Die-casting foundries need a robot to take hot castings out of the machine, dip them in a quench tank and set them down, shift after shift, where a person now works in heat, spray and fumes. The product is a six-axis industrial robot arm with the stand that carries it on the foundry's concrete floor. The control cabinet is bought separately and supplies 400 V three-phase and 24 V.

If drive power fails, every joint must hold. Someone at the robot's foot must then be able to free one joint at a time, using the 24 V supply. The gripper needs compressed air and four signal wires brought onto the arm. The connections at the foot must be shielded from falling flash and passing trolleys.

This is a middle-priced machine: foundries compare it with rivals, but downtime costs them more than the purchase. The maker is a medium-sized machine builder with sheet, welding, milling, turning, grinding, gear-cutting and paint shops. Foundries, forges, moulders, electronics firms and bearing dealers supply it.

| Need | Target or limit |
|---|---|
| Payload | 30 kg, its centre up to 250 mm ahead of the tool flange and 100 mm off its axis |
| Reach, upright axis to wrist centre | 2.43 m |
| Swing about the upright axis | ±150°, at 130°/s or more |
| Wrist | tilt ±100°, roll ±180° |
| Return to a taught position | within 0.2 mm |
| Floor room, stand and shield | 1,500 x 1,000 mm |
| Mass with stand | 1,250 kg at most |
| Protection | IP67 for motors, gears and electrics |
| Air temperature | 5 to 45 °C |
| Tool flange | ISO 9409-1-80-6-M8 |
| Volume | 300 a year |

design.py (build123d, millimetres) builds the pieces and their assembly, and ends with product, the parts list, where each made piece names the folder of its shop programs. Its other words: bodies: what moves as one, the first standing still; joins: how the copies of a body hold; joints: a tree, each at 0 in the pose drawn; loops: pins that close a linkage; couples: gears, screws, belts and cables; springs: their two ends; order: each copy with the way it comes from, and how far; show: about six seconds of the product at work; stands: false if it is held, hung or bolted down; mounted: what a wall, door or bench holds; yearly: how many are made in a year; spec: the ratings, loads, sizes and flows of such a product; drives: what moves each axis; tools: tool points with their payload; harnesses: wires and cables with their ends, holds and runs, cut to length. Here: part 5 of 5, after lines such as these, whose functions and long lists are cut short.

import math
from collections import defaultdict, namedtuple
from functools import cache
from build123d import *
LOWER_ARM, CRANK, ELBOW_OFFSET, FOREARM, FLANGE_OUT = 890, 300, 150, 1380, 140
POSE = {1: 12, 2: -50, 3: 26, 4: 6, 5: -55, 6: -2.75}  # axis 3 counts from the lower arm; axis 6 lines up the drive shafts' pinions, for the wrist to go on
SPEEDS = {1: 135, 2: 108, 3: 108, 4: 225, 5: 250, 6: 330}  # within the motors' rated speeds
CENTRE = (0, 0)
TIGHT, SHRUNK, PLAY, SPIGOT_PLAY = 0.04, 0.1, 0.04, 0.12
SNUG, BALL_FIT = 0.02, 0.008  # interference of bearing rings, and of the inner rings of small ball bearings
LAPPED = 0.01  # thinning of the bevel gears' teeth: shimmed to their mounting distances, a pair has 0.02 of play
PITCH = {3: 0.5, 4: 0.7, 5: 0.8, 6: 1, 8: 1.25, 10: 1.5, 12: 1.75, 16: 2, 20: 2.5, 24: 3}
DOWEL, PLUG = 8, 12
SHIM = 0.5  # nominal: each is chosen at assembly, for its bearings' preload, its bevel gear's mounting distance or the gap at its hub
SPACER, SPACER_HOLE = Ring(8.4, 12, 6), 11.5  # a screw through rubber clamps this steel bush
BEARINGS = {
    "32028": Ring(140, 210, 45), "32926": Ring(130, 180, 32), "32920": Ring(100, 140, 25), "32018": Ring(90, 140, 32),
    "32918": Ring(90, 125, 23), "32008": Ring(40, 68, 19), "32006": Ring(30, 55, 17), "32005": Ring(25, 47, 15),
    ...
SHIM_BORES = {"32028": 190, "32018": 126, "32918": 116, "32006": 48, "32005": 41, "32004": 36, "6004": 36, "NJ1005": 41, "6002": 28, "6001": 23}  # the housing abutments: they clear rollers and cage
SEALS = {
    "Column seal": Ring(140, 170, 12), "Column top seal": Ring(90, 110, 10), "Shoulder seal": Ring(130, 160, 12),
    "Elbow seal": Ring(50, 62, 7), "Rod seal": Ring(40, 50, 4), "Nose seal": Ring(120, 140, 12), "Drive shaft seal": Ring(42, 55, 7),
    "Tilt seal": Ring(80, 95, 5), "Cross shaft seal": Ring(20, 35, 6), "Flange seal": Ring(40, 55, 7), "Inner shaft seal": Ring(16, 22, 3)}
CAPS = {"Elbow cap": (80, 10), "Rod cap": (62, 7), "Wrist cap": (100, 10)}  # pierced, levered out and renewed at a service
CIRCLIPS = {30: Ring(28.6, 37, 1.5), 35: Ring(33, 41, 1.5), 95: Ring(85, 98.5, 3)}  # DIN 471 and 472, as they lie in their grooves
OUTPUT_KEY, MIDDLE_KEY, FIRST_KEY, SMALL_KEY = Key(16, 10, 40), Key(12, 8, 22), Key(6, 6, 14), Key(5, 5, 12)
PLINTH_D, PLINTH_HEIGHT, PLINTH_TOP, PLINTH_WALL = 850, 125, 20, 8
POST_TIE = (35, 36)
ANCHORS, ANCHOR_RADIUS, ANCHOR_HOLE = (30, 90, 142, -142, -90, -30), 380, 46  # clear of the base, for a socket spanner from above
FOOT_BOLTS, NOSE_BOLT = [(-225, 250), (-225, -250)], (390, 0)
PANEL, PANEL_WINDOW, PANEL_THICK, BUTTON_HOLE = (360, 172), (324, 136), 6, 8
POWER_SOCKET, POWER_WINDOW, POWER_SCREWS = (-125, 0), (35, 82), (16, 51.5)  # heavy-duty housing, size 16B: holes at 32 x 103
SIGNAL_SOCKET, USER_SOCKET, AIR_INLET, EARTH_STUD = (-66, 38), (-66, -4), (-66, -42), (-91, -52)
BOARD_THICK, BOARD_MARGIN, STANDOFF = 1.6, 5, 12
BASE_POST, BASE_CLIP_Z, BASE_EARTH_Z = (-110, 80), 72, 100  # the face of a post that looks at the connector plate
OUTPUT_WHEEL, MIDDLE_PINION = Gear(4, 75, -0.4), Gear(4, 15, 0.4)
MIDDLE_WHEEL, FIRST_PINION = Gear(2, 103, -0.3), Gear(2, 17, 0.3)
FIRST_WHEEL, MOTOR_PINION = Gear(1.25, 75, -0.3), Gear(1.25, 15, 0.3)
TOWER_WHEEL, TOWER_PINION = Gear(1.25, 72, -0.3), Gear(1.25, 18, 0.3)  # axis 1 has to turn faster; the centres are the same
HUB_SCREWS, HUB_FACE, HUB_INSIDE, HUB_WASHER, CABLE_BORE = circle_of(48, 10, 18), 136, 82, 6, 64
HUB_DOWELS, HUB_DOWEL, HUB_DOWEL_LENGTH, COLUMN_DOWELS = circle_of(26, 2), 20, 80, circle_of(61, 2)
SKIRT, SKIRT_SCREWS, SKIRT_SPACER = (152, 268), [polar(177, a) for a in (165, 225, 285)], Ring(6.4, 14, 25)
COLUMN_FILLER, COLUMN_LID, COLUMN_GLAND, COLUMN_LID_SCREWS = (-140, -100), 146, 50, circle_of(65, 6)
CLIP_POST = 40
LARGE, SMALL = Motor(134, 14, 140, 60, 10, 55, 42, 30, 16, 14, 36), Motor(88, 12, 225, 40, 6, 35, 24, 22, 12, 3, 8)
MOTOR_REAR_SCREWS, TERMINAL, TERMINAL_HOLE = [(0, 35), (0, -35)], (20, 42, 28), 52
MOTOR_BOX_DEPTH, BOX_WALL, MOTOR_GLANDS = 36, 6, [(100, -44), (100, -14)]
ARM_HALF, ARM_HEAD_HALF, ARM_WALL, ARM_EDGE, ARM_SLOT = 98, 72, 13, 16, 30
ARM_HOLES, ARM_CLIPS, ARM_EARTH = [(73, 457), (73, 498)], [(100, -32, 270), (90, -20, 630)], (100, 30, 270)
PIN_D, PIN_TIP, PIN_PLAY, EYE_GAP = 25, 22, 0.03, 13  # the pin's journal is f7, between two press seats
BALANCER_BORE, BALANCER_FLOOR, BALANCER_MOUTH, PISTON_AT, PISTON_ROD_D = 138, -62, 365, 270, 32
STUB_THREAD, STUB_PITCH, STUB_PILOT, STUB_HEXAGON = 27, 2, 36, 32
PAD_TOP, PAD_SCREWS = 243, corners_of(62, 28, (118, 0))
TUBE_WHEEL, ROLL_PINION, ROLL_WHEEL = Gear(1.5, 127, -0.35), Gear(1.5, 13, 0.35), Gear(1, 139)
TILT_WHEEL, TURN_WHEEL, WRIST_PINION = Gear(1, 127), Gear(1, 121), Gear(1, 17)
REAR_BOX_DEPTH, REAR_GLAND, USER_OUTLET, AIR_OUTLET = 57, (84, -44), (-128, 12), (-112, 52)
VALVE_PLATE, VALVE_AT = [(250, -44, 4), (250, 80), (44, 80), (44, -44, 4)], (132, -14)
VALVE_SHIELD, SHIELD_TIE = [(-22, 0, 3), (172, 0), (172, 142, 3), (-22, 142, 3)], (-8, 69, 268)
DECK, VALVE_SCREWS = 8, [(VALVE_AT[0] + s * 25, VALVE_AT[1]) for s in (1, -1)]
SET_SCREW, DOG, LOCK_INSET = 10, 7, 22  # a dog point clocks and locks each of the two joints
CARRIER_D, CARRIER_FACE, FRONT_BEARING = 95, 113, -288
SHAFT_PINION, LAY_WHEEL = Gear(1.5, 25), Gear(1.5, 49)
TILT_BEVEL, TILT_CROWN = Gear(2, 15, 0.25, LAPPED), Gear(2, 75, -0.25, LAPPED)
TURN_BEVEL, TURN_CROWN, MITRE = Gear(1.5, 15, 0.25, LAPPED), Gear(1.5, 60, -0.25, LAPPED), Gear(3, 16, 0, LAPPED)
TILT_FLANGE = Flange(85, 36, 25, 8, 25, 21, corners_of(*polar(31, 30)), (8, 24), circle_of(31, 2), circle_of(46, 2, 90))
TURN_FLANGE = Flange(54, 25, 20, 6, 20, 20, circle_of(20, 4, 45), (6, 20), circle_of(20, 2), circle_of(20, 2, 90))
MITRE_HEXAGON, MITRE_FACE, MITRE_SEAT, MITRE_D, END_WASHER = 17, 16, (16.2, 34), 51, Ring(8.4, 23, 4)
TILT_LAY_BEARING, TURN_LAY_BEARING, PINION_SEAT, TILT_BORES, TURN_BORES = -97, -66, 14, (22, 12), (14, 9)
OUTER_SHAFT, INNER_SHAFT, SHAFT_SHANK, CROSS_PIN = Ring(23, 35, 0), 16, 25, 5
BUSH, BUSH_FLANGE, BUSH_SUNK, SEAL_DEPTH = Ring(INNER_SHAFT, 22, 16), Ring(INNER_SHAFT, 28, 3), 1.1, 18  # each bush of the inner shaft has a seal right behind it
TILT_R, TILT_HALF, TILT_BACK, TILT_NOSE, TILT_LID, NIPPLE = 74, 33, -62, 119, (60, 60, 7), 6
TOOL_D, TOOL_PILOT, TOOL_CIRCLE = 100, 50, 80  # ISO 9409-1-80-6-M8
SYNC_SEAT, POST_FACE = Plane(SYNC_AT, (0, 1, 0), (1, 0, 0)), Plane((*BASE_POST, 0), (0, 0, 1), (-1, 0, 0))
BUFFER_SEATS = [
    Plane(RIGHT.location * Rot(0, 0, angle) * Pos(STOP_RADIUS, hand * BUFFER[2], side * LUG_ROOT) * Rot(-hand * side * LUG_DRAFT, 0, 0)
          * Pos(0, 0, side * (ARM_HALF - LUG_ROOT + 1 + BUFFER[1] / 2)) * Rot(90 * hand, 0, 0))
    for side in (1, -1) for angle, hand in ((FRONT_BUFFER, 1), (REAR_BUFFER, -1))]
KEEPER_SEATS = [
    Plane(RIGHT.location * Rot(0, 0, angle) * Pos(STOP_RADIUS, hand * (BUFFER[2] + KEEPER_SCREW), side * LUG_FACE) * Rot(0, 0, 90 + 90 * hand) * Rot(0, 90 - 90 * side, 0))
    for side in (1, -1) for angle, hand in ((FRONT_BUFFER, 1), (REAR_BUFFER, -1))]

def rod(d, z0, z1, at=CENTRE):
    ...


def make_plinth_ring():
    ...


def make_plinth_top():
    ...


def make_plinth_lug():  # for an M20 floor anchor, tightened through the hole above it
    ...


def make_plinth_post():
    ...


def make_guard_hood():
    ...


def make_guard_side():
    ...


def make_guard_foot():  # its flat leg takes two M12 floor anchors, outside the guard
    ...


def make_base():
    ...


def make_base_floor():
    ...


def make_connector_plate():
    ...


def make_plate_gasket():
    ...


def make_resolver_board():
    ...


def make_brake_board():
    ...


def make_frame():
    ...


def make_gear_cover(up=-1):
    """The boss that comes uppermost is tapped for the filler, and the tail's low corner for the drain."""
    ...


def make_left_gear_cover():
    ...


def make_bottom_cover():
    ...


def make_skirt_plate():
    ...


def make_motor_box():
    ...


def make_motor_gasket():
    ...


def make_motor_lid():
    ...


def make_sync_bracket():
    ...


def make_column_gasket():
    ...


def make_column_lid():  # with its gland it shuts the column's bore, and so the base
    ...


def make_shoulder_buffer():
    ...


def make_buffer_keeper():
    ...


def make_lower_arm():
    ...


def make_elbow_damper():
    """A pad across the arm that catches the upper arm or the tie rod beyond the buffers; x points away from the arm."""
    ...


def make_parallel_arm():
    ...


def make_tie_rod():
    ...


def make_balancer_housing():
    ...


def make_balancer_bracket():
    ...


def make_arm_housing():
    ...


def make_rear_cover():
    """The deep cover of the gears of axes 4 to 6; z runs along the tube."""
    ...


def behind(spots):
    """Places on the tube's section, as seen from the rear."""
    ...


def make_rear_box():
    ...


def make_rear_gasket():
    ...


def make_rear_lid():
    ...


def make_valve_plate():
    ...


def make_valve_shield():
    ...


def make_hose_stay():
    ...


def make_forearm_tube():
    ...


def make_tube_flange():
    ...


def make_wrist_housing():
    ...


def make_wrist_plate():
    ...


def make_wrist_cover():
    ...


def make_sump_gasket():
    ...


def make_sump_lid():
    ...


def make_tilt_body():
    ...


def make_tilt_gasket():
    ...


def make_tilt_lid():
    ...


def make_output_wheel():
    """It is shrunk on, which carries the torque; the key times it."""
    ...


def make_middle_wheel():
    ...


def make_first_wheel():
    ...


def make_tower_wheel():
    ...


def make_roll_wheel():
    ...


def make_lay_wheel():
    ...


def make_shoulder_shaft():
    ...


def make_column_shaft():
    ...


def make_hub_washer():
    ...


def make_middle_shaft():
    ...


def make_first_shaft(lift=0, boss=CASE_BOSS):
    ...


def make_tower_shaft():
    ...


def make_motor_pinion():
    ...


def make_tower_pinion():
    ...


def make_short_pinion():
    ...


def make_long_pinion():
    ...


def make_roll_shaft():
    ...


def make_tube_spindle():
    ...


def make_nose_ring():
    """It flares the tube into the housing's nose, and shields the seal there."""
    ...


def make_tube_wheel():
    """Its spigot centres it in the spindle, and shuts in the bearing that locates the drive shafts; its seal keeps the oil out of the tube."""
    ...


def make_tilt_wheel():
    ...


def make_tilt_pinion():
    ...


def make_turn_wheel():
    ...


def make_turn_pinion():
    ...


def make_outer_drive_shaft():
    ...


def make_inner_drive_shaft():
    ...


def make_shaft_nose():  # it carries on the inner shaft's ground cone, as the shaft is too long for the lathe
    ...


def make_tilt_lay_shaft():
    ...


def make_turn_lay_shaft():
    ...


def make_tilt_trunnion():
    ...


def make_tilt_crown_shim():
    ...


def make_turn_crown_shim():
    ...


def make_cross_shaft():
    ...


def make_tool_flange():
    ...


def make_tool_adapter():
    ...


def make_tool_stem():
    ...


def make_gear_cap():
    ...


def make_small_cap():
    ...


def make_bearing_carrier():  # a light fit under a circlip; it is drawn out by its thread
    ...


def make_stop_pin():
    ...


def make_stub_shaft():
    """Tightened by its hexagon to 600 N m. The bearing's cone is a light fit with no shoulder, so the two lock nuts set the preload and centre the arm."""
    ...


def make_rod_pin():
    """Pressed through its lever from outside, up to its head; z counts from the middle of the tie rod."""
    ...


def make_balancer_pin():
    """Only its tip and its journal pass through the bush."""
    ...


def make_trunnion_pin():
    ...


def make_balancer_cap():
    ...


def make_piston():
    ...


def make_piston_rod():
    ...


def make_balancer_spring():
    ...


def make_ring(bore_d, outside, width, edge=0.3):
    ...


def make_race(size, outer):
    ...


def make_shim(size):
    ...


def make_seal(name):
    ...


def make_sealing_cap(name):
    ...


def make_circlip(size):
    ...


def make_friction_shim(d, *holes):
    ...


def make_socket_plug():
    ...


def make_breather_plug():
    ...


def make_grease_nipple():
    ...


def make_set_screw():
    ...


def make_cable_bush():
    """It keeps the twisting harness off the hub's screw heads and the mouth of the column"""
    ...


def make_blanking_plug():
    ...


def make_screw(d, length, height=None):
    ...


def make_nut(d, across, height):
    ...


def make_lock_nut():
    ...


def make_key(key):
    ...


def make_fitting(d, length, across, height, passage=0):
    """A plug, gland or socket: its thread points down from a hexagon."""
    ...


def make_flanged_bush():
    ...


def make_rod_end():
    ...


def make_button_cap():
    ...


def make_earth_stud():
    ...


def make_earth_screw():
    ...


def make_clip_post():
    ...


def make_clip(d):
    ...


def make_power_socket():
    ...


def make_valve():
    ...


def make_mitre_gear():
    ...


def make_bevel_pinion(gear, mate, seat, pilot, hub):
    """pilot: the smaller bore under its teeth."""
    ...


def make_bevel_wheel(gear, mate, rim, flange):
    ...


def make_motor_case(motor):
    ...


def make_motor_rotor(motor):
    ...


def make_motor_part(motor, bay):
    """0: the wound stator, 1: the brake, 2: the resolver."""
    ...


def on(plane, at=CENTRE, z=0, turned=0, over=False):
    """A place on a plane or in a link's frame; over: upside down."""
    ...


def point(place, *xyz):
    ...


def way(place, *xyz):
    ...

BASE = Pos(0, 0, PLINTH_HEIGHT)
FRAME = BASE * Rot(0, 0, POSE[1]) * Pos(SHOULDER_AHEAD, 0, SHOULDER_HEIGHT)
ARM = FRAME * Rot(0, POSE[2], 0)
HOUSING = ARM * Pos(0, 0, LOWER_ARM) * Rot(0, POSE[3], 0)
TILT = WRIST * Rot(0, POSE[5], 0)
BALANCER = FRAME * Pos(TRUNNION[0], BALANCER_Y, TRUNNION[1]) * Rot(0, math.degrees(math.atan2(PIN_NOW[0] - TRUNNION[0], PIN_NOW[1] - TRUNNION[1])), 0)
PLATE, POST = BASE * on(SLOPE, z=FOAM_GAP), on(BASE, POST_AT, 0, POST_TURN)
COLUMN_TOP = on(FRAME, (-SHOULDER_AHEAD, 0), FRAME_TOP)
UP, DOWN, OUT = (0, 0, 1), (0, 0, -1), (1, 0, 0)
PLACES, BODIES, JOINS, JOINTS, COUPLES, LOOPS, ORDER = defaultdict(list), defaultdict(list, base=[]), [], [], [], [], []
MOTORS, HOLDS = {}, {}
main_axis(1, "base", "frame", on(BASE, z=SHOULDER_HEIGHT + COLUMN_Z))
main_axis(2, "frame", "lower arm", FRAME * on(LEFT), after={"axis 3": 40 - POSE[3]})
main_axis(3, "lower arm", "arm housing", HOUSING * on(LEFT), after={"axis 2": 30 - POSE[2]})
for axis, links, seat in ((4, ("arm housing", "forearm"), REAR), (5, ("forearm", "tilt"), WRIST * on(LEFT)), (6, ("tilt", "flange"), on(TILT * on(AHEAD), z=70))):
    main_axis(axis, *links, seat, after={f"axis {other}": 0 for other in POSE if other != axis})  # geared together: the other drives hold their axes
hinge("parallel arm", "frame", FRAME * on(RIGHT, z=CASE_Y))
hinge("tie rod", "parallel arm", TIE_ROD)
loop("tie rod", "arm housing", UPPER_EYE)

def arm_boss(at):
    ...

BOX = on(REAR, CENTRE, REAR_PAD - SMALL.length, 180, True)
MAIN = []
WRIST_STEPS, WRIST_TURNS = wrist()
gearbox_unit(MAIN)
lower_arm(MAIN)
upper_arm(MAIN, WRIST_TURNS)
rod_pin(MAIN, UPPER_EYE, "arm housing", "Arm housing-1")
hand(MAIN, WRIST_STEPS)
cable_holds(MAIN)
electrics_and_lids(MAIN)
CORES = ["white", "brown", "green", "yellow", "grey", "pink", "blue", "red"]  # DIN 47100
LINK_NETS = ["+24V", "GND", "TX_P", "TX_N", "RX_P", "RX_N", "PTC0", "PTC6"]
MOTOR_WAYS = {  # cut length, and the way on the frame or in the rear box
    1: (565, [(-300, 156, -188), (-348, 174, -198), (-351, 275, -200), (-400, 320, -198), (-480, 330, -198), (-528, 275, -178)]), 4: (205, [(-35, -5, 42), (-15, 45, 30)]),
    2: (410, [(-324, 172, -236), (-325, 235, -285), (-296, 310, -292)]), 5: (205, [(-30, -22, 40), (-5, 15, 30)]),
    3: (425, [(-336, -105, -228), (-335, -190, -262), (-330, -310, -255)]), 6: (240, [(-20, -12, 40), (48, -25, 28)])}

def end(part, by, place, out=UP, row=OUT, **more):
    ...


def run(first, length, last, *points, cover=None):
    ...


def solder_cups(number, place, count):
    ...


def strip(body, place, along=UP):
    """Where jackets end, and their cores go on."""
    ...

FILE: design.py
def robot_harness():
    contacts = on(PLATE, POWER_SOCKET, PANEL_THICK - 10, over=True)
    user_outlet, air_outlet = (on(BOX, at, over=True) for at in behind([USER_OUTLET, AIR_OUTLET]))
    ends = {
        "power": end("Power socket-1", "ferrule", contacts, pins={str(k + 1): point(contacts, 7.5 * (k % 4 - 1.5), 8 * (k // 4 - 3.5), 0) for k in range(31)}),
        "earth": end("Earth stud-1", "ring M6", on(PLATE, EARTH_STUD), (0, 1, 0), DOWN),
        "base earth": end("Earth screw-1", "ring M6", BASE * on(POST_FACE, (BASE_EARTH_Z, 0)), (0, -1, 0), UP),
        "arm earth": end("Earth screw-2", "ring M6", arm_boss(ARM_EARTH), (0, -1, 0), UP),
        "brakes": {"board": "Brake board-1", "ref": "J1"},
        "brake supply": {"board": "Brake board-1", "ref": "J2"},
        "user in": solder_cups(3, on(PLATE, USER_SOCKET, PANEL_THICK), 4),
        "user out": solder_cups(1, user_outlet, 4),
        "air in": end("Air fitting-2", "fitting", on(PLATE, AIR_INLET, PANEL_THICK - 14, over=True)),
        "air out": end("Air fitting-1", "fitting", on(air_outlet, z=-14, over=True)),
        "column strip": strip("frame", on(COLUMN_TOP, z=-2), DOWN),
        "rear strip": strip("arm housing", on(BOX, *behind([REAR_GLAND]), 18))}
    holds = {**HOLDS, "base fork": {"at": point(BASE, -215, -40, 58), "along": list(OUT)}, "power fork": {"at": point(BASE, -270, -30, 60), "along": way(on(BASE, turned=-30), *OUT)}}
    wires = [[net, f"power.{24 + k}", f"brake supply.{k}", f"0.75 mm2 {colour}", 3.6] for k, (net, colour) in enumerate((("+24V", "red"), ("GND", "blue"), ("RELEASE", "orange")), 1)]
    wires += [["PE", f"power.{k}", f"{name}.1", "1.5 mm2 flex green-yellow", 0] for k, name in enumerate(("earth", "base earth", "arm earth"), 28)]
    wires.append(["MOTOR_SCREEN", "power.31", "column strip.37", "1.5 mm2 flex black", 0])
    cables = [
        {"kind": "4x0.08 robot cable", "d": 3.3, "from": "user in", "to": "user out", "cores": [[f"USER{k}", str(k), str(k), colour, 0.1] for k, colour in enumerate(CORES[:4], 1)]},
        {"kind": "PU hose 6x4", "d": 6, "from": "air in", "to": "air out"}]
    runs = [
        run("power", 255, "power fork", cover="ties"), run("brakes", 195, "power fork", cover="ties"), run("brake supply", 185, "power fork"), run("earth", 260, "power fork"),
        run("power fork", 57, "base fork"), run("user in", 275, "base fork"), run("air in", 295, "base fork"),
        run("base fork", 170, "base earth"), run("base fork", 160, "base clip", cover="ties"),
        run("base clip", 1150, "column strip", *(point(BASE, *at) for at in ((-60, 195, 45), (70, 215, 35), (185, 130, 30), (175, 20, 26), (55, -6, 23), (0, 0, 70), (0, 0, 400)))),
        run("column strip", 20, "column gland"),
        run("column gland", 190, "right clip", point(FRAME, -235, -18, -152)),
        run("column gland", 185, "left clip", point(FRAME, -218, 45, -152)),
        run("column gland", 640, "lower clip", point(FRAME, -160, -14, -100), point(FRAME, -40, -18, 20), point(ARM, 70, -16, 170), cover="braid"),
        run("lower clip", 365, "upper clip", cover="braid"), run("lower clip", 70, "arm earth"),
        run("upper clip", 440, "elbow clip", point(ARM, 50, 0, 730), point(ARM, 0, 0, 860), cover="braid"),
        run("elbow clip", 325, "rear gland", point(HOUSING, -230, 45, 16), point(HOUSING, -310, 84, 80), cover="braid"),
        run("rear gland", 28, "rear strip"),
        run("rear gland", 275, "user out", point(BOX, -20, -10, 46), point(BOX, 90, 6, 44)),
        run("rear gland", 275, "air out", point(BOX, -20, 0, 46), point(BOX, 70, 28, 48))]
    for axis, unit in sorted(MOTORS.items()):
        large, block = unit["size"] is LARGE, on(unit["place"], z=unit["size"].length + 19)
        (length, points), jacket_end = MOTOR_WAYS[axis], f"strip {axis}" if large else "rear strip"
        for kind, by, y in (("power", "Mini-Fit 2x3", -11), ("signal", "Micro-Fit 2x5", 11)):
            ends[f"{kind} {axis}"] = end(unit["case"], by, on(block, (TERMINAL[0] / 2 - 2, y)), OUT, (0, 1, 0), keyed="numbered sleeves")
            if large:
                runs.append(run("right clip" if axis == 3 else "left clip", length, f"{kind} gland {axis}", *(point(FRAME, *at) for at in points)))
        if large:
            ends[jacket_end] = strip("frame", on(unit["place"], MOTOR_GLANDS[0], LARGE.length + 14))
            runs += [run(f"power gland {axis}", 24, jacket_end), run(jacket_end, 105, f"power {axis}"), run(f"signal gland {axis}", 110, f"signal {axis}")]
        else:
            points = [point(BOX, *at) for at in points]
            runs += [run(jacket_end, length - 25, f"power {axis}", *points, cover="ties"), run("rear gland", length, f"signal {axis}", *points)]
        ends[f"resolver {axis}"] = {"board": "Resolver board-1", "ref": f"J{axis}", "keyed": "numbered sleeves"}
        runs.append(run(f"resolver {axis}", 230 if large else 210, "base fork"))
        (mm2, d, amps, brake), first = (1.5, 9, 7.5, 0.8) if large else (0.5, 7.2, 2, 0.4), 6 * axis - 6
        cores = [(f"{net}{axis}", f"power.{4 * axis - 3 + k}", f"{colour} {mm2} mm2", amps * (k < 3)) for k, (net, colour) in enumerate((("U", "black"), ("V", "brown"), ("W", "grey"), ("PE", "green-yellow")))]
        cores += [(f"BRAKE{axis}", f"brakes.{axis}", "red 0.5 mm2", brake), ("GND", f"brakes.{axis + 6}", "blue 0.5 mm2", brake)]
        for k, (net, source, core, current) in enumerate(cores, 1):
            wires += [[net, *pins, f"{core} flex 600 V", current] for pins in ((source, f"column strip.{first + k}"), (f"{jacket_end}.{first + k}", f"power {axis}.{k}"))]
        cables.append({"kind": f"orange 6x{mm2} screened robot cable 600 V", "d": d, "from": "column strip", "to": jacket_end,
                       "cores": [[net, str(first + k), str(first + k), core, current] for k, (net, _, core, current) in enumerate(cores, 1)] + [["MOTOR_SCREEN", "37", "37", "screen", 0]]})
        for pins in ((1, 2, 7, 8, 9), (3, 4, 5, 6, 10)):
            cables.append({"kind": "4x0.08 screened robot cable", "d": 3.8, "from": f"resolver {axis}", "to": f"signal {axis}",
                           "cores": [[resolver_nets(axis)[k - 1], str(k), str(k), (CORES + 2 * ["screen"])[k - 1], 0.05] for k in pins]})
    return {"name": "Robot", "after": "@tool", "ends": ends, "holds": holds, "runs": runs, "wires": wires, "cables": cables}


def resolver_nets(axis):
    return ["EXCITE", "GND", f"SIN{axis}_P", f"SIN{axis}_N", f"COS{axis}_P", f"COS{axis}_N", f"PTC{axis - 1}", f"PTC{axis}", "SCREEN", "SCREEN"]


def link_harness():
    return {"name": "Link", "after": "Air fitting-2", "runs": [run("socket", 100, "board", cover="twisted")],
            "ends": {"socket": solder_cups(2, on(PLATE, SIGNAL_SOCKET, PANEL_THICK), 8), "board": {"board": "Resolver board-1", "ref": "J7"}},
            "wires": [[net, f"socket.{k}", f"board.{k}", f"AWG24 {colour}", 0.2] for k, (net, colour) in enumerate(zip(LINK_NETS, CORES), 1)]}


def valve_harness():
    valve, (user_at, air_at) = on(HOUSING, VALVE_AT, PAD_TOP + DECK), behind([USER_OUTLET, AIR_OUTLET])
    return {"name": "Valve",
            "ends": {"plug": end("Round socket-1", "M23 12", on(BOX, user_at, -24, over=True)), "air": end("Air fitting-1", "fitting", on(BOX, air_at, -20, over=True)),
                     "coil": end("Gripper valve-1", "lead", on(valve, (-59, 0), 15), (-1, 0, 0), (0, 1, 0), pitch=3), "port": end("Gripper valve-1", "fitting", on(valve, (8, 0), 22))},
            "holds": {"fork": {"at": point(HOUSING, -278, -128, 232), "along": way(HOUSING, 0.2, 0.35, 0.9), "body": "arm housing"},
                      "tie": {"tie": "Valve shield-1", "at": point(HOUSING, *SHIELD_TIE), "along": way(HOUSING, *OUT)}},
            "runs": [run("plug", 100, "fork", cover="grey braid"), run("air", 130, "fork"),
                     run("fork", 390, "tie", point(HOUSING, -214, -89, 300), point(HOUSING, -85, 21, 300), cover="grey conduit 16"),
                     run("tie", 130, "coil"), run("tie", 240, "port", point(HOUSING, 100, 20, 330))],
            "cables": [{"kind": "2x0.5 cable", "d": 5, "from": "plug", "to": "coil", "cores": [[f"USER{k}", str(k), str(k), colour, 0.1] for k, colour in enumerate(CORES[:2], 1)]},
                       {"kind": "blue PU hose 6x4", "d": 6, "from": "air", "to": "port"}]}


def floor_harness():  # the cables run on to the cabinet and carry every pin; their cores aren't listed
    plugs = {"power": ("Power socket-1", "heavy-duty", POWER_SOCKET, 28, "32x1.5 screened cable", 20), "signal": ("Round socket-2", "M23 12", SIGNAL_SOCKET, 24, "8x0.5 screened cable", 12),
             "user": ("Round socket-3", "M23 12", USER_SOCKET, 24, "4x0.75 cable", 12), "air": ("Air fitting-2", "fitting", AIR_INLET, 20, "PU hose 6x4", 6)}
    return {"name": "Floor", "after": "Rear lid-1",
            "ends": {**{name: end(socket, by, on(PLATE, at, PANEL_THICK + height), row=(0, 1, 0)) for name, (socket, by, at, height, *_) in plugs.items()},
                     "controller": {"by": "open", "at": [520, 480, 16], "out": [0, -1, 0], "body": "base"}},
            "holds": {"fork": {"at": [-680, -130, 130], "along": [0.3, -0.8, -0.5]}, "tie": {"tie": "Plinth post-1", "at": point(POST, -17, *POST_TIE), "along": way(POST, 0, 1, 0)}},
            "runs": [*(run(name, 440, "fork") for name in plugs),
                     run("fork", 995, "tie", [-560, -200, 100], [-420, -208, 110], [-300, -305, 146], [-180, -330, 146], [0, -338, 150], cover="ties"), run("tie", 955, "controller", [400, -150, 145], [500, -20, 80], cover="ties")],
            "cables": [{"kind": kind, "d": d, "from": name, "to": "controller"} for name, (*_, kind, d) in plugs.items()]}


HARNESSES = [robot_harness(), link_harness(), valve_harness(), floor_harness()]


def copies(piece, shape):
    return [place * Compound(shape.solids()) for place in PLACES[piece]]


if __name__ == "__main__":
    assembly = Compound(children=[
        *copies("Plinth ring", make_plinth_ring()),  # Plinth ring
        *copies("Plinth top", make_plinth_top()),  # Plinth top
        *copies("Plinth lug", make_plinth_lug()),  # Plinth lug
        *copies("Plinth post", make_plinth_post()),  # Plinth post
        *copies("Guard hood", make_guard_hood()),  # Guard hood
        *copies("Guard side", make_guard_side()),  # Guard side
        *copies("Guard foot", make_guard_foot()),  # Guard foot
        *copies("Base", make_base()),  # Base
        *copies("Base floor", make_base_floor()),  # Base floor
        *copies("Connector plate", make_connector_plate()),  # Connector plate
        *copies("Plate gasket", make_plate_gasket()),  # Plate gasket
        *copies("Resolver board", make_resolver_board()),  # Resolver board
        *copies("Brake board", make_brake_board()),  # Brake board
        *copies("Frame", make_frame()),  # Frame
        *copies("Gear cover", make_gear_cover()),  # Gear cover
        *copies("Left gear cover", make_left_gear_cover()),  # Left gear cover
        *copies("Bottom cover", make_bottom_cover()),  # Bottom cover
        *copies("Skirt plate", make_skirt_plate()),  # Skirt plate
        *copies("Gear cap", make_gear_cap()),  # Gear cap
        *copies("Small cap", make_small_cap()),  # Small cap
        *copies("Motor box", make_motor_box()),  # Motor box
        *copies("Motor gasket", make_motor_gasket()),  # Motor gasket
        *copies("Motor lid", make_motor_lid()),  # Motor lid
        *copies("Column gasket", make_column_gasket()),  # Column gasket
        *copies("Column lid", make_column_lid()),  # Column lid
        *copies("Sync bracket", make_sync_bracket()),  # Sync bracket
        *copies("Shoulder buffer", make_shoulder_buffer()),  # Shoulder buffer
        *copies("Buffer keeper", make_buffer_keeper()),  # Buffer keeper
        *copies("Stop pin", make_stop_pin()),  # Stop pin
        *copies("Column shaft", make_column_shaft()),  # Column shaft
        *copies("Shoulder shaft", make_shoulder_shaft()),  # Shoulder shaft
        *copies("Hub washer", make_hub_washer()),  # Hub washer
        *copies("Output wheel", make_output_wheel()),  # Output wheel
        *copies("Middle shaft", make_middle_shaft()),  # Middle shaft
        *copies("Middle wheel", make_middle_wheel()),  # Middle wheel
        *copies("First shaft", make_first_shaft()),  # First shaft
        *copies("Tower shaft", make_tower_shaft()),  # Tower shaft
        *copies("First wheel", make_first_wheel()),  # First wheel
        *copies("Tower wheel", make_tower_wheel()),  # Tower wheel
        *copies("Motor pinion", make_motor_pinion()),  # Motor pinion
        *copies("Tower pinion", make_tower_pinion()),  # Tower pinion
        *copies("Lower arm", make_lower_arm()),  # Lower arm
        *copies("Elbow damper", make_elbow_damper()),  # Elbow damper
        *copies("Parallel arm", make_parallel_arm()),  # Parallel arm
        *copies("Tie rod", make_tie_rod()),  # Tie rod
        *copies("Rod pin", make_rod_pin()),  # Rod pin
        *copies("Balancer housing", make_balancer_housing()),  # Balancer housing
        *copies("Balancer cap", make_balancer_cap()),  # Balancer cap
        *copies("Balancer spring", make_balancer_spring()),  # Balancer spring
        *copies("Piston", make_piston()),  # Piston
        *copies("Piston rod", make_piston_rod()),  # Piston rod
        *copies("Balancer pin", make_balancer_pin()),  # Balancer pin
        *copies("Trunnion pin", make_trunnion_pin()),  # Trunnion pin
        *copies("Balancer bracket", make_balancer_bracket()),  # Balancer bracket
        *copies("Arm housing", make_arm_housing()),  # Arm housing
        *copies("Stub shaft", make_stub_shaft()),  # Stub shaft
        *copies("Rear cover", make_rear_cover()),  # Rear cover
        *copies("Rear box", make_rear_box()),  # Rear box
        *copies("Rear gasket", make_rear_gasket()),  # Rear gasket
        *copies("Rear lid", make_rear_lid()),  # Rear lid
        *copies("Valve plate", make_valve_plate()),  # Valve plate
        *copies("Valve shield", make_valve_shield()),  # Valve shield
        *copies("Hose stay", make_hose_stay()),  # Hose stay
        *copies("Tube spindle", make_tube_spindle()),  # Tube spindle
        *copies("Nose ring", make_nose_ring()),  # Nose ring
        *copies("Forearm tube", make_forearm_tube()),  # Forearm tube
        *copies("Tube flange", make_tube_flange()),  # Tube flange
        *copies("Tube wheel", make_tube_wheel()),  # Tube wheel
        *copies("Roll shaft", make_roll_shaft()),  # Roll shaft
        *copies("Roll wheel", make_roll_wheel()),  # Roll wheel
        *copies("Short pinion", make_short_pinion()),  # Short pinion
        *copies("Long pinion", make_long_pinion()),  # Long pinion
        *copies("Tilt wheel", make_tilt_wheel()),  # Tilt wheel
        *copies("Turn wheel", make_turn_wheel()),  # Turn wheel
        *copies("Outer drive shaft", make_outer_drive_shaft()),  # Outer drive shaft
        *copies("Inner drive shaft", make_inner_drive_shaft()),  # Inner drive shaft
        *copies("Shaft nose", make_shaft_nose()),  # Shaft nose
        *copies("Tilt pinion", make_tilt_pinion()),  # Tilt pinion
        *copies("Turn pinion", make_turn_pinion()),  # Turn pinion
        *copies("Wrist housing", make_wrist_housing()),  # Wrist housing
        *copies("Wrist plate", make_wrist_plate()),  # Wrist plate
        *copies("Wrist cover", make_wrist_cover()),  # Wrist cover
        *copies("Bearing carrier", make_bearing_carrier()),  # Bearing carrier
        *copies("Sump gasket", make_sump_gasket()),  # Sump gasket
        *copies("Sump lid", make_sump_lid()),  # Sump lid
        *copies("Lay wheel", make_lay_wheel()),  # Lay wheel
        *copies("Tilt lay shaft", make_tilt_lay_shaft()),  # Tilt lay shaft
        *copies("Turn lay shaft", make_turn_lay_shaft()),  # Turn lay shaft
        *copies("Cross shaft", make_cross_shaft()),  # Cross shaft
        *copies("Tilt trunnion", make_tilt_trunnion()),  # Tilt trunnion
        *copies("Tilt crown shim", make_tilt_crown_shim()),  # Tilt crown shim
        *copies("Turn crown shim", make_turn_crown_shim()),  # Turn crown shim

        *copies("Tilt body", make_tilt_body()),  # Tilt body
        *copies("Tilt gasket", make_tilt_gasket()),  # Tilt gasket
        *copies("Tilt lid", make_tilt_lid()),  # Tilt lid
        *copies("Tool flange", make_tool_flange()),  # Tool flange
        *copies("Tool adapter", make_tool_adapter()),  # Tool adapter
        *copies("Tool stem", make_tool_stem()),  # Tool stem
        *copies("Large motor brake", make_motor_part(LARGE, 1)),  # Large motor brake
        *copies("Large motor case", make_motor_case(LARGE)),  # Large motor case
        *copies("Large motor resolver", make_motor_part(LARGE, 2)),  # Large motor resolver
        *copies("Large motor rotor", make_motor_rotor(LARGE)),  # Large motor rotor
        *copies("Large motor stator", make_motor_part(LARGE, 0)),  # Large motor stator
        *copies("Small motor brake", make_motor_part(SMALL, 1)),  # Small motor brake
        *copies("Small motor case", make_motor_case(SMALL)),  # Small motor case
        *copies("Small motor resolver", make_motor_part(SMALL, 2)),  # Small motor resolver
        *copies("Small motor rotor", make_motor_rotor(SMALL)),  # Small motor rotor
        *copies("Small motor stator", make_motor_part(SMALL, 0)),  # Small motor stator
        *copies("Bearing 6001 inner", make_race("6001", outer=False)),  # Bearing 6001 inner
        *copies("Bearing 6001 outer", make_race("6001", outer=True)),  # Bearing 6001 outer
        *copies("Bearing 6002 inner", make_race("6002", outer=False)),  # Bearing 6002 inner
        *copies("Bearing 6002 outer", make_race("6002", outer=True)),  # Bearing 6002 outer
        *copies("Bearing 6004 inner", make_race("6004", outer=False)),  # Bearing 6004 inner
        *copies("Bearing 6004 outer", make_race("6004", outer=True)),  # Bearing 6004 outer
        *copies("Bearing 6201 inner", make_race("6201", outer=False)),  # Bearing 6201 inner
        *copies("Bearing 6201 outer", make_race("6201", outer=True)),  # Bearing 6201 outer
        *copies("Bearing NJ1005 inner", make_race("NJ1005", outer=False)),  # Bearing NJ1005 inner
        *copies("Bearing NJ1005 outer", make_race("NJ1005", outer=True)),  # Bearing NJ1005 outer
        *copies("Bearing 22206 inner", make_race("22206", outer=False)),  # Bearing 22206 inner
        *copies("Bearing 22206 outer", make_race("22206", outer=True)),  # Bearing 22206 outer
        *copies("Bearing 32004 inner", make_race("32004", outer=False)),  # Bearing 32004 inner
        *copies("Bearing 32004 outer", make_race("32004", outer=True)),  # Bearing 32004 outer
        *copies("Bearing 32005 inner", make_race("32005", outer=False)),  # Bearing 32005 inner
        *copies("Bearing 32005 outer", make_race("32005", outer=True)),  # Bearing 32005 outer
        *copies("Bearing 32006 inner", make_race("32006", outer=False)),  # Bearing 32006 inner
        *copies("Bearing 32006 outer", make_race("32006", outer=True)),  # Bearing 32006 outer
        *copies("Bearing 32008 inner", make_race("32008", outer=False)),  # Bearing 32008 inner
        *copies("Bearing 32008 outer", make_race("32008", outer=True)),  # Bearing 32008 outer
        *copies("Bearing 32018 inner", make_race("32018", outer=False)),  # Bearing 32018 inner
        *copies("Bearing 32018 outer", make_race("32018", outer=True)),  # Bearing 32018 outer
        *copies("Bearing 32028 inner", make_race("32028", outer=False)),  # Bearing 32028 inner
        *copies("Bearing 32028 outer", make_race("32028", outer=True)),  # Bearing 32028 outer
        *copies("Bearing 32918 inner", make_race("32918", outer=False)),  # Bearing 32918 inner
        *copies("Bearing 32918 outer", make_race("32918", outer=True)),  # Bearing 32918 outer
        *copies("Bearing 32920 inner", make_race("32920", outer=False)),  # Bearing 32920 inner
        *copies("Bearing 32920 outer", make_race("32920", outer=True)),  # Bearing 32920 outer
        *copies("Bearing 32926 inner", make_race("32926", outer=False)),  # Bearing 32926 inner
        *copies("Bearing 32926 outer", make_race("32926", outer=True)),  # Bearing 32926 outer
        *copies("Bearing 61809 inner", make_race("61809", outer=False)),  # Bearing 61809 inner
        *copies("Bearing 61809 outer", make_race("61809", outer=True)),  # Bearing 61809 outer
        *copies("Bearing 61816 inner", make_race("61816", outer=False)),  # Bearing 61816 inner
        *copies("Bearing 61816 outer", make_race("61816", outer=True)),  # Bearing 61816 outer
        *copies("Bearing 61828 inner", make_race("61828", outer=False)),  # Bearing 61828 inner
        *copies("Bearing 61828 outer", make_race("61828", outer=True)),  # Bearing 61828 outer
        *copies("Bearing 61907 inner", make_race("61907", outer=False)),  # Bearing 61907 inner
        *copies("Bearing 61907 outer", make_race("61907", outer=True)),  # Bearing 61907 outer
        *copies("Bearing NA4907 inner", make_race("NA4907", outer=False)),  # Bearing NA4907 inner
        *copies("Bearing NA4907 outer", make_race("NA4907", outer=True)),  # Bearing NA4907 outer
        *copies("Bearing NJ202 inner", make_race("NJ202", outer=False)),  # Bearing NJ202 inner
        *copies("Bearing NJ202 outer", make_race("NJ202", outer=True)),  # Bearing NJ202 outer
        *copies("Bearing NJ203 inner", make_race("NJ203", outer=False)),  # Bearing NJ203 inner
        *copies("Bearing NJ203 outer", make_race("NJ203", outer=True)),  # Bearing NJ203 outer
        *copies("Column seal", make_seal("Column seal")),  # Column seal
        *copies("Column top seal", make_seal("Column top seal")),  # Column top seal
        *copies("Cross shaft seal", make_seal("Cross shaft seal")),  # Cross shaft seal
        *copies("Drive shaft seal", make_seal("Drive shaft seal")),  # Drive shaft seal
        *copies("Elbow seal", make_seal("Elbow seal")),  # Elbow seal
        *copies("Flange seal", make_seal("Flange seal")),  # Flange seal
        *copies("Nose seal", make_seal("Nose seal")),  # Nose seal
        *copies("Rod seal", make_seal("Rod seal")),  # Rod seal
        *copies("Shim 6001", make_shim("6001")),  # Shim 6001
        *copies("Shim 6002", make_shim("6002")),  # Shim 6002
        *copies("Shim 6004", make_shim("6004")),  # Shim 6004
        *copies("Shim NJ1005", make_shim("NJ1005")),  # Shim NJ1005
        *copies("Shim 32004", make_shim("32004")),  # Shim 32004
        *copies("Shim 32005", make_shim("32005")),  # Shim 32005
        *copies("Shim 32006", make_shim("32006")),  # Shim 32006
        *copies("Shim 32018", make_shim("32018")),  # Shim 32018
        *copies("Shim 32028", make_shim("32028")),  # Shim 32028
        *copies("Shim 32918", make_shim("32918")),  # Shim 32918
        *copies("Shoulder seal", make_seal("Shoulder seal")),  # Shoulder seal
        *copies("Tilt seal", make_seal("Tilt seal")),  # Tilt seal
        *copies("Inner shaft seal", make_seal("Inner shaft seal")),  # Inner shaft seal
        *copies("Elbow cap", make_sealing_cap("Elbow cap")),  # Elbow cap
        *copies("Rod cap", make_sealing_cap("Rod cap")),  # Rod cap
        *copies("Wrist cap", make_sealing_cap("Wrist cap")),  # Wrist cap
        *copies("Circlip 30", make_circlip(30)),  # Circlip 30
        *copies("Circlip 35", make_circlip(35)),  # Circlip 35
        *copies("Circlip 95", make_circlip(95)),  # Circlip 95
        *copies("Column shim", make_friction_shim(138, (COLUMN_DOWELS, DOWEL + 1), ([CENTRE], CABLE_BORE + 2))),  # Column shim
        *copies("Shoulder shim", make_friction_shim(128, (HUB_DOWELS, HUB_DOWEL + 0.5))),  # Shoulder shim
        *copies("Hub dowel", make_ring(0, HUB_DOWEL + SNUG, HUB_DOWEL_LENGTH, 1)),  # Hub dowel
        *copies("Float washer", make_ring(INNER_SHAFT + 0.2, 24, 2, 0)),  # Float washer
        *copies("Thrust washer", make_ring(48, 74, 1.95, 0)),  # Thrust washer
        *copies("Skirt spacer", make_ring(*SKIRT_SPACER)),  # Skirt spacer
        *copies("Socket plug", make_socket_plug()),  # Socket plug
        *copies("Breather plug", make_breather_plug()),  # Breather plug
        *copies("Set screw", make_set_screw()),  # Set screw
        *copies("Grease nipple", make_grease_nipple()),  # Grease nipple
        *copies("Cable bush", make_cable_bush()),  # Cable bush
        *copies("Blanking plug", make_blanking_plug()),  # Blanking plug
        *copies("Earth screw", make_earth_screw()),  # Earth screw
        *copies("Column gland", make_fitting(COLUMN_GLAND, 7, 55, 20, 30.5)),  # Column gland
        *copies("Air fitting", make_fitting(12, 14, 17, 20, 6)),  # Air fitting
        *copies("Button cap", make_button_cap()),  # Button cap
        *copies("Cable clip 13", make_clip(13)),  # Cable clip 13
        *copies("Cable clip 18", make_clip(18)),  # Cable clip 18
        *copies("Cable clip 21", make_clip(21)),  # Cable clip 21
        *copies("Cable clip 27", make_clip(27)),  # Cable clip 27
        *copies("Clip post", make_clip_post()),  # Clip post
        *copies("Earth stud", make_earth_stud()),  # Earth stud
        *copies("End washer", make_ring(*END_WASHER)),  # End washer
        *copies("Eye bush", make_ring(PIN_D + PLAY, 28, 20)),  # Eye bush
        *copies("Flanged bush", make_flanged_bush()),  # Flanged bush
        *copies("Gripper valve", make_valve()),  # Gripper valve
        *copies("Guide bush", make_ring(PISTON_ROD_D + PLAY, PISTON_ROD_D + 4, 30)),  # Guide bush
        *copies("Harness gland", make_fitting(32, 7, 36, 24, 21)),  # Harness gland
        *copies("Lock nut", make_lock_nut()),  # Lock nut
        *copies("Low screw", make_screw(8, 20, 5)),  # Low screw
        *copies("Mitre gear", make_mitre_gear()),  # Mitre gear
        *copies("Nut M20", make_nut(20, 30, 18)),  # Nut M20
        *copies("Oil plug", make_fitting(PLUG, 10, 19, 12)),  # Oil plug
        *copies("Power gland", make_fitting(20, 7, 24, 20, 9)),  # Power gland
        *copies("Power socket", make_power_socket()),  # Power socket
        *copies("Rod end", make_rod_end()),  # Rod end
        *copies("Round socket", make_fitting(20, 10, 27, 24)),  # Round socket
        *copies("Signal gland", make_fitting(20, 7, 24, 20, 7.6)),  # Signal gland
        *copies("Spacer bush", make_ring(*SPACER)),  # Spacer bush
        *copies("Standoff", make_ring(3, 4.2, STANDOFF, 0)),  # Standoff
        *copies("Stop washer", make_ring(8.4, 48, 4)),  # Stop washer
        *copies("Stud M20", rod(20, -130, 0)),  # Stud M20
        *copies("Tilt bevel pinion", make_bevel_pinion(TILT_BEVEL, TILT_CROWN, *TILT_BORES, [(22, 77), (34, -TILT_LAY_BEARING - 1), (30, -TILT_LAY_BEARING)])),  # Tilt bevel pinion
        *copies("Tilt bevel wheel", make_bevel_wheel(TILT_CROWN, TILT_BEVEL, 144, TILT_FLANGE)),  # Tilt bevel wheel
        *copies("Turn bevel pinion", make_bevel_pinion(TURN_BEVEL, TURN_CROWN, *TURN_BORES, [(16, 47), (25, -TURN_LAY_BEARING - 1), (18, -TURN_LAY_BEARING)])),  # Turn bevel pinion
        *copies("Turn bevel wheel", make_bevel_wheel(TURN_CROWN, TURN_BEVEL, 86, TURN_FLANGE)),  # Turn bevel wheel
        *copies("Washer M8", make_ring(8.4, 16, 1.6, 0)),  # Washer M8
        *copies("Washer M20", make_ring(21, 37, 3, 0)),  # Washer M20
        *copies("Key 5x5x12", make_key(SMALL_KEY)),  # Key 5x5x12
        *copies("Key 6x6x14", make_key(FIRST_KEY)),  # Key 6x6x14
        *copies("Key 12x8x22", make_key(MIDDLE_KEY)),  # Key 12x8x22
        *copies("Key 16x10x40", make_key(OUTPUT_KEY)),  # Key 16x10x40
        *copies("Dowel 5x8", make_ring(0, 5, 8)),  # Dowel 5x8
        *copies("Dowel 5x26", make_ring(0, 5, 26)),  # Dowel 5x26
        *copies("Dowel 6x20", make_ring(0, 6, 20)),  # Dowel 6x20
        *copies("Dowel 8x24", make_ring(0, 8, 24)),  # Dowel 8x24
        *copies("Dowel 8x40", make_ring(0, 8, 40)),  # Dowel 8x40
        *copies("Screw M3x8", make_screw(3, 8)),  # Screw M3x8
        *copies("Screw M4x10", make_screw(4, 10)),  # Screw M4x10
        *copies("Screw M4x12", make_screw(4, 12)),  # Screw M4x12
        *copies("Screw M5x10", make_screw(5, 10)),  # Screw M5x10
        *copies("Screw M5x16", make_screw(5, 16)),  # Screw M5x16
        *copies("Screw M5x20", make_screw(5, 20)),  # Screw M5x20
        *copies("Screw M5x30", make_screw(5, 30)),  # Screw M5x30
        *copies("Screw M6x10", make_screw(6, 10)),  # Screw M6x10
        *copies("Screw M6x16", make_screw(6, 16)),  # Screw M6x16
        *copies("Screw M6x20", make_screw(6, 20)),  # Screw M6x20
        *copies("Screw M6x25", make_screw(6, 25)),  # Screw M6x25
        *copies("Screw M6x40", make_screw(6, 40)),  # Screw M6x40
        *copies("Screw M8x16", make_screw(8, 16)),  # Screw M8x16
        *copies("Screw M8x20", make_screw(8, 20)),  # Screw M8x20
        *copies("Screw M8x25", make_screw(8, 25)),  # Screw M8x25
        *copies("Screw M8x45", make_screw(8, 45)),  # Screw M8x45
        *copies("Screw M8x90", make_screw(8, 90)),  # Screw M8x90
        *copies("Screw M10x25", make_screw(10, 25)),  # Screw M10x25
        *copies("Screw M10x30", make_screw(10, 30)),  # Screw M10x30
        *copies("Screw M12x40", make_screw(12, 40)),  # Screw M12x40
        *copies("Screw M16x80", make_screw(16, 80)),  # Screw M16x80
        *copies("Screw M20x80", make_screw(20, 80)),  # Screw M20x80
    ])

ORANGE, DARK, SLATE, GREY, BRIGHT = "#e8692c paint", "#34322f paint", "#424243 paint", "#56585a paint", "steel"
IRON, CAST_ALU, SHEET_ALU, MILD = "ductile iron", "aluminium A356", "aluminium 5052-H32", "mild steel S235"
GEAR_STEEL, TOUGH_STEEL, TUBE_STEEL = "case-hardening steel 16MnCr5", "alloy steel 42CrMo4", "structural steel S355"
MADE = {
    "Plinth ring": (MILD, DARK),
    "Plinth top": (MILD, DARK),
    "Plinth lug": (MILD, DARK),
    "Plinth post": (MILD, DARK),
    "Guard hood": (MILD, GREY),
    "Guard side": (MILD, GREY),
    "Guard foot": (MILD, GREY),
    "Base": (IRON, ORANGE),
    "Base floor": (MILD, ORANGE),
    "Connector plate": (MILD, ORANGE),
    "Plate gasket": ("foam", "black rubber"),
    "Resolver board": ("FR4", "green plastic"),
    "Brake board": ("FR4", "green plastic"),
    "Frame": (IRON, ORANGE),
    "Gear cover": (IRON, ORANGE),
    "Bottom cover": (IRON, ORANGE),
    "Skirt plate": (MILD, DARK),
    "Gear cap": (MILD, ORANGE),
    "Small cap": (MILD, ORANGE),
    "Motor box": (CAST_ALU, ORANGE),
    "Motor gasket": ("foam", "black rubber"),
    "Motor lid": (SHEET_ALU, ORANGE),
    "Column gasket": ("foam", "black rubber"),
    "Column lid": (MILD, ORANGE),
    "Sync bracket": (MILD, ORANGE),
    "Shoulder buffer": ("rubber PU", "#d9622b plastic"),  # 95 Shore A
    "Stop pin": (TOUGH_STEEL, ORANGE),
    "Column shaft": (TOUGH_STEEL, BRIGHT),
    "Shoulder shaft": (TOUGH_STEEL, BRIGHT),
    "Hub washer": ("steel C45", "blackened steel"),
    "Output wheel": (GEAR_STEEL, BRIGHT),
    "Middle shaft": (GEAR_STEEL, BRIGHT),
    "Middle wheel": (GEAR_STEEL, BRIGHT),
    "First shaft": (GEAR_STEEL, BRIGHT),
    "Tower shaft": (GEAR_STEEL, BRIGHT),
    "First wheel": (GEAR_STEEL, BRIGHT),
    "Tower wheel": (GEAR_STEEL, BRIGHT),
    "Motor pinion": (GEAR_STEEL, BRIGHT),
    "Tower pinion": (GEAR_STEEL, BRIGHT),
    "Left gear cover": (IRON, ORANGE),
    "Buffer keeper": (MILD, ORANGE),
    "Lower arm": (IRON, ORANGE),
    "Elbow damper": ("rubber NBR", "#b9742f plastic"),
    "Parallel arm": ("cast steel", ORANGE),
    "Tie rod": (IRON, ORANGE),
    "Rod pin": (TOUGH_STEEL, ORANGE),
    "Balancer housing": (IRON, ORANGE),
    "Balancer cap": (MILD, ORANGE),
    "Balancer spring": ("spring steel", "blackened steel"),
    "Piston": ("cast iron", BRIGHT),
    "Piston rod": (TOUGH_STEEL, BRIGHT),
    "Balancer pin": (TOUGH_STEEL, BRIGHT),
    "Trunnion pin": (TOUGH_STEEL, BRIGHT),
    "Balancer bracket": (IRON, ORANGE),
    "Arm housing": (IRON, ORANGE),
    "Stub shaft": (TOUGH_STEEL, BRIGHT),
    "Rear cover": (CAST_ALU, ORANGE),
    "Rear box": (CAST_ALU, ORANGE),
    "Rear gasket": ("foam", "black rubber"),
    "Rear lid": (SHEET_ALU, ORANGE),
    "Valve plate": (MILD, SLATE),
    "Valve shield": (MILD, SLATE),
    "Hose stay": (MILD, SLATE),
    "Tube spindle": (TUBE_STEEL, BRIGHT),
    "Forearm tube": (TUBE_STEEL, ORANGE),
    "Tube flange": (IRON, ORANGE),
    "Tube wheel": (GEAR_STEEL, BRIGHT),
    "Roll shaft": (GEAR_STEEL, BRIGHT),
    "Roll wheel": (GEAR_STEEL, BRIGHT),
    "Short pinion": (GEAR_STEEL, BRIGHT),
    "Long pinion": (GEAR_STEEL, BRIGHT),
    "Tilt wheel": (TOUGH_STEEL, BRIGHT),
    "Turn wheel": (TOUGH_STEEL, BRIGHT),
    "Outer drive shaft": ("steel C45", BRIGHT),
    "Inner drive shaft": ("hardened shaft steel", BRIGHT),
    "Tilt pinion": (GEAR_STEEL, BRIGHT),
    "Turn pinion": (TOUGH_STEEL, BRIGHT),
    "Wrist housing": (CAST_ALU, ORANGE),
    "Wrist plate": ("aluminium 6061-T6", ORANGE),
    "Wrist cover": (CAST_ALU, ORANGE),
    "Bearing carrier": ("aluminium 6061-T6", "aluminium"),
    "Sump gasket": ("rubber NBR", "black rubber"),
    "Sump lid": (SHEET_ALU, ORANGE),
    "Lay wheel": (GEAR_STEEL, BRIGHT),
    "Tilt lay shaft": (TOUGH_STEEL, BRIGHT),
    "Turn lay shaft": (TOUGH_STEEL, BRIGHT),
    "Cross shaft": (TOUGH_STEEL, BRIGHT),
    "Tilt trunnion": (TOUGH_STEEL, BRIGHT),
    "Tilt body": (IRON, ORANGE),
    "Tilt gasket": ("rubber NBR", "black rubber"),
    "Tilt lid": (SHEET_ALU, ORANGE),
    "Tool flange": (TOUGH_STEEL, BRIGHT),
    "Tool adapter": (MILD, BRIGHT),
    "Tool stem": (MILD, BRIGHT),
    "Nose ring": (TUBE_STEEL, ORANGE),
    "Tilt crown shim": ("spring steel", BRIGHT),
    "Turn crown shim": ("spring steel", BRIGHT),
    "Shaft nose": ("free-cutting steel 11SMnPb30", BRIGHT),
}


def male(d, pitch, length):
    return [{"male": True, "d": d, "pitch": pitch, "from": [0, 0, 0], "to": [0, 0, -length]}]


def female(d, pitch, z0, z1, spots=(CENTRE,)):
    return [{"male": False, "d": d, "pitch": pitch, "from": [*at, z0], "to": [*at, z1]} for at in spots]


def bearing_name(size):
    kind = {"32": "tapered roller", "22": "spherical roller", "NA": "sealed (2RS) needle roller", "NJ": "C4 clearance cylindrical roller"}.get(size[:2], "sealed ball")
    return f"BEARING {size}" if size[0] == "6" and len(size) == 4 else "{} bearing {} {}x{}x{}".format(kind, size, *BEARINGS[size])


def motor_pieces(name, size, rating, grams):
    parts = {"case": ("aluminium", ORANGE), "stator": ("copper", "copper"), "brake": ("steel", "blackened steel"), "resolver": ("steel", "zinc steel"), "rotor": ("steel", BRIGHT)}
    pieces = {f"{name} {part}": {"bought": f"AC servo motor 400 V {rating} {size.rated} Nm, {size.peak} Nm peak, with resolver, thermistor and 24 V brake", "material": material, "finish": finish, "grams": weight}
              for (part, (material, finish)), weight in zip(parts.items(), grams)}
    pieces[f"{name} case"]["threads"] = female(5, PITCH[5], size.length, size.length - 11, MOTOR_REAR_SCREWS)
    return pieces


PLANNED = {
    "Plinth top": {"threads": female(20, PITCH[20], 0, PLINTH_TOP, FOOT_BOLTS)},
    "Stub shaft": {"threads": [{"male": True, "d": STUB_THREAD, "pitch": STUB_PITCH, "from": [0, 0, ARM_SLOT + 1], "to": [0, 0, 54]}]},
    "Lower arm": {"threads": [{"male": False, "d": STUB_THREAD, "pitch": STUB_PITCH, "from": [0, side * 58, LOWER_ARM], "to": [0, side * ARM_SLOT, LOWER_ARM]} for side in (1, -1)]}}
STEEL_PART, BRASS_PART = {"material": "steel", "finish": BRIGHT}, {"material": "brass", "finish": "nickel"}
BOUGHT = {
    **motor_pieces("Large motor", LARGE, "4 kW", (3600, 3700, 1600, 400, 2500)),
    **motor_pieces("Small motor", SMALL, "1 kW", (1500, 2300, 700, 200, 1500)),
    **{f"Bearing {size} {ring}": {"bought": bearing_name(size), **STEEL_PART} for size in BEARINGS for ring in ("inner", "outer")},
    **{name: {"bought": "radial shaft seal FKM {}x{}x{}".format(*seal), "material": "rubber FKM", "finish": "black rubber"} for name, seal in SEALS.items()},
    **{name: {"bought": "ISO4762 " + name.split()[1]} for name in PLACES if name.startswith("Screw")},
    **{name: {"bought": "ISO2338 " + name.split()[1]} for name in PLACES if name.startswith("Dowel")},
    **{name: {"bought": "parallel key of 42CrMo4, DIN 6885 A " + name.split()[1], **STEEL_PART} for name in PLACES if name.startswith("Key")},
    **{name: {"bought": f"hardened straight bevel gear, module {gear.module}, {gear.teeth} teeth, lapped in pairs to {2 * LAPPED} of play, its bore and holes made to order", **STEEL_PART}
       for name, gear in (("Tilt bevel pinion", TILT_BEVEL), ("Tilt bevel wheel", TILT_CROWN), ("Turn bevel pinion", TURN_BEVEL), ("Turn bevel wheel", TURN_CROWN), ("Mitre gear", MITRE))},
    **{f"Cable clip {d}": {"bought": f"rubber-lined cable clip DIN 3016 {d} mm", "material": "steel", "finish": "zinc steel"} for d in (13, 18, 21, 27)},
    **{name: {"bought": "rubber-covered sealing cap VK {}x{}".format(*size), "material": "steel", "finish": ORANGE} for name, size in CAPS.items()},
    **{f"Circlip {d}": {"bought": f"circlip DIN {471 + (d == CARRIER_D)} {d}x{ring.width}", "material": "spring steel", "finish": "blackened steel"} for d, ring in CIRCLIPS.items()},
    **{name: {"bought": f"diamond-coated friction shim, {SHIM} thick, for 10 M16 on PCD 96", "material": "steel", "finish": "nickel"} for name in ("Column shim", "Shoulder shim")},
    "Hub dowel": {"bought": f"hardened dowel with puller thread, ISO 8735 {HUB_DOWEL}x{HUB_DOWEL_LENGTH}", **STEEL_PART},
    "Low screw": {"bought": "low head socket screw DIN 7984 M8x20", "material": "steel", "finish": "zinc steel", "threads": male(8, PITCH[8], 20)},
    "Float washer": {"bought": "hardened support washer 16x24, 1 to 3 thick", **STEEL_PART},
    "Thrust washer": {"bought": "PTFE-faced thrust washer 48x74x2", "material": "bronze", "finish": "bronze"},
    "Socket plug": {"bought": "sealing plug M12, hexagon socket", "material": "steel", "finish": ORANGE, "threads": male(PLUG, PITCH[PLUG], 9)},
    "Breather plug": {"bought": "filler plug M12 with breather valve, 0.2 bar", "material": "steel", "finish": "zinc steel", "threads": male(PLUG, PITCH[PLUG], 10)},
    "Set screw": {"bought": "set screw with dog point, ISO 4028 M10x12", "material": "steel", "finish": ORANGE, "threads": male(SET_SCREW, PITCH[SET_SCREW], 9.5)},
    "Grease nipple": {"bought": f"drive-in funnel grease nipple DIN 3405 D1a, {NIPPLE} mm", "material": "steel", "finish": "zinc steel"},
    "Cable bush": {"bought": f"push-in cable protection bush for a {CABLE_BORE} mm hole", "material": "polyethylene", "finish": "black plastic"},
    "Blanking plug": {"bought": f"flat blanking plug for a {ANCHOR_HOLE} mm hole", "material": "polyethylene", "finish": "#34322f plastic"},
    "Earth screw": {"bought": "earthing screw M6x12 with captive toothed washer", "material": "steel", "finish": "zinc steel", "threads": male(6, PITCH[6], 10)},
    "Column gland": {"bought": "split EMC cable gland M50x1.5, IP67, its insert with a hole for each of 21 cables", **BRASS_PART, "threads": male(COLUMN_GLAND, 1.5, 7)},
    **{f"Shim {size}": {"bought": f"shim ring {d}x{BEARINGS[size].outside}x{SHIM}", **STEEL_PART} for size, d in SHIM_BORES.items()},
    **{name: {"bought": "spacer bush {}x{}x{}".format(*ring), "material": "steel", "finish": "zinc steel"} for name, ring in (("Spacer bush", SPACER), ("Skirt spacer", SKIRT_SPACER))},
    "Clip post": {"bought": f"hexagon spacer M6x{CLIP_POST}, male and female", "material": "steel", "finish": "zinc steel", "threads": male(6, PITCH[6], 9) + female(6, PITCH[6], CLIP_POST, CLIP_POST - 12)},
    "Stop washer": {"bought": "shaft end washer 8.4x48x4", "material": "steel", "finish": "zinc steel"},
    "Button cap": {"bought": f"sealing cap for an {BUTTON_HOLE} mm hole, soft crown", "material": "silicone", "finish": "black rubber"},
    "Rod end": {"bought": "rod eye 28 mm, M24x2 female", **STEEL_PART, "threads": female(24, 2, -70, -40.5)},
    "Guide bush": {"bought": "wrapped PTFE bush 32x36x30", "material": "bronze", "finish": "bronze"},
    "Eye bush": {"bought": "wrapped PTFE bush 25x28x20", "material": "bronze", "finish": "bronze"},
    "Earth stud": {"bought": "weld stud M6x14 with earthing nut and captive toothed washer", "material": "steel", "finish": "zinc steel"},
    "Flanged bush": {"bought": "flanged sintered bronze bush ISO 2795 {}x{}x{}".format(*BUSH), "material": "bronze", "finish": "bronze"},
    "Lock nut": {"bought": "self-locking shaft nut KMK8 M40x1.5", **STEEL_PART, "threads": female(40, 1.5, 0, 9)},
    "End washer": {"bought": "hardened heavy washer DIN 6340 {}x{}x{}".format(*END_WASHER), **STEEL_PART},
    "Oil plug": {"bought": "sealing plug M12, hexagon head", "material": "steel", "finish": "zinc steel", "threads": male(PLUG, PITCH[PLUG], 10)},
    "Power gland": {"bought": "split EMC cable gland M20x1.5 for 7 to 10 mm, IP67", **BRASS_PART, "threads": male(20, 1.5, 7)},
    "Signal gland": {"bought": "split cable gland M20x1.5, IP67, its insert with two 4 mm holes", **BRASS_PART, "threads": male(20, 1.5, 7)},
    "Harness gland": {"bought": "split EMC cable gland M32x1.5, IP67, its insert with a hole for each of 11 cables", **BRASS_PART, "threads": male(32, 1.5, 7)},
    "Round socket": {"bought": "M23 panel socket, 12 pins, M20x1 body", **BRASS_PART, "grams": 60, "threads": male(20, 1, 10)},
    "Air fitting": {"bought": "push-in bulkhead fitting 6 mm, M12x1, 10 bar", **BRASS_PART, "threads": male(12, 1, 14)},
    "Power socket": {"bought": "heavy-duty panel socket, size 16B, 32 pins 16 A 500 V", "material": "aluminium", "finish": "grey paint", "grams": 220},
    "Gripper valve": {"bought": "5/2 solenoid valve 24 V 2 W", "material": "aluminium", "finish": "black plastic", "grams": 180},
    "Standoff": {"bought": f"STANDOFF M3x{STANDOFF}"},
    "Stud M20": {"bought": "ROD M20x130"},
    "Nut M20": {"bought": "ISO4032 M20"},
    "Washer M20": {"bought": "ISO7089 M20"},
    "Washer M8": {"bought": "ISO7089 M8"},
}


def reduction(*stages):
    return math.prod(wheel.teeth / pinion.teeth for wheel, pinion in stages)


MAIN_RATIO = reduction((OUTPUT_WHEEL, MIDDLE_PINION), (MIDDLE_WHEEL, FIRST_PINION), (FIRST_WHEEL, MOTOR_PINION))
RATIOS = {1: reduction((OUTPUT_WHEEL, MIDDLE_PINION), (MIDDLE_WHEEL, FIRST_PINION), (TOWER_WHEEL, TOWER_PINION)), 2: MAIN_RATIO, 3: MAIN_RATIO, 4: reduction((TUBE_WHEEL, ROLL_PINION), (ROLL_WHEEL, WRIST_PINION)),
          5: reduction((TILT_CROWN, TILT_BEVEL), (LAY_WHEEL, SHAFT_PINION), (TILT_WHEEL, WRIST_PINION)),
          6: reduction((TURN_CROWN, TURN_BEVEL), (LAY_WHEEL, SHAFT_PINION), (TURN_WHEEL, WRIST_PINION))}
EFFICIENCY = 0.9
GEAR_LIMITS = {4: (200, 400), 5: (160, 320), 6: (45, 80)}  # N m, rated and peak: the wrist's teeth bear less than its motors give, and the drives limit the current


def rating(number):
    size = MOTORS[number]["size"]
    return dict(zip(("rated", "peak"), GEAR_LIMITS.get(number) or [round(torque * RATIOS[number] * EFFICIENCY) for torque in (size.rated, size.peak)]))


def move(seconds, *angles):
    return {"move": {f"axis {number}": angle - POSE[number] for number, angle in enumerate(angles, 1)}, "seconds": seconds}


product = {
    "name": "Six-axis foundry robot, 2.43 m, 30 kg",
    "yearly": 300,
    "pieces": {**{name: {"folder": name.lower().replace(" ", "_"), "material": material, "finish": finish, **PLANNED.get(name, {})} for name, (material, finish) in MADE.items()}, **BOUGHT},
    "bodies": BODIES,
    "joins": JOINS,
    "joints": JOINTS,
    "loops": LOOPS,
    "couples": COUPLES,
    "springs": [{"copy": "Balancer spring-1", "from": ["balancer", point(BALANCER, 0, 0, BALANCER_FLOOR)], "to": ["piston", point(BALANCER, 0, 0, PISTON_AT)]}],
    "drives": [{"joint": f"axis {number}", "by": [unit["case"], unit["rotor"]], "speed": SPEEDS[number], "brake": True, **rating(number),
                **({"with": f"axis {number - 1}"} if number in (3, 5, 6) else {})} for number, unit in sorted(MOTORS.items())],  # motor 6 turns with axis 4 as well
    "tools": [{"on": "Tool flange-1", "at": point(TILT, FLANGE_OUT, 0, 0), "payload_kg": 30}],
    "harnesses": HARNESSES,
    "order": ORDER + MAIN,
    "show": [move(1.5, 40, 35, -25, 0, -10, 0), move(1, 40, -15, 20, 0, -5, 90), move(1.5, -75, 10, -5, 90, 60, 180),
             move(1, -130, 45, -15, 0, 60, 400), move(2, *POSE.values())],
    "stands": False,  # it is anchored, and works behind the cell's fence
    "mounted": [f"Plinth lug-{k + 1}" for k in range(len(ANCHORS))] + ["Guard foot-1", "Guard foot-2"],
    "spec": {"grams": 1_010_000 + 115_000, "mates": [["Tool flange-1", f"PCD {TOOL_CIRCLE}"]]},
}
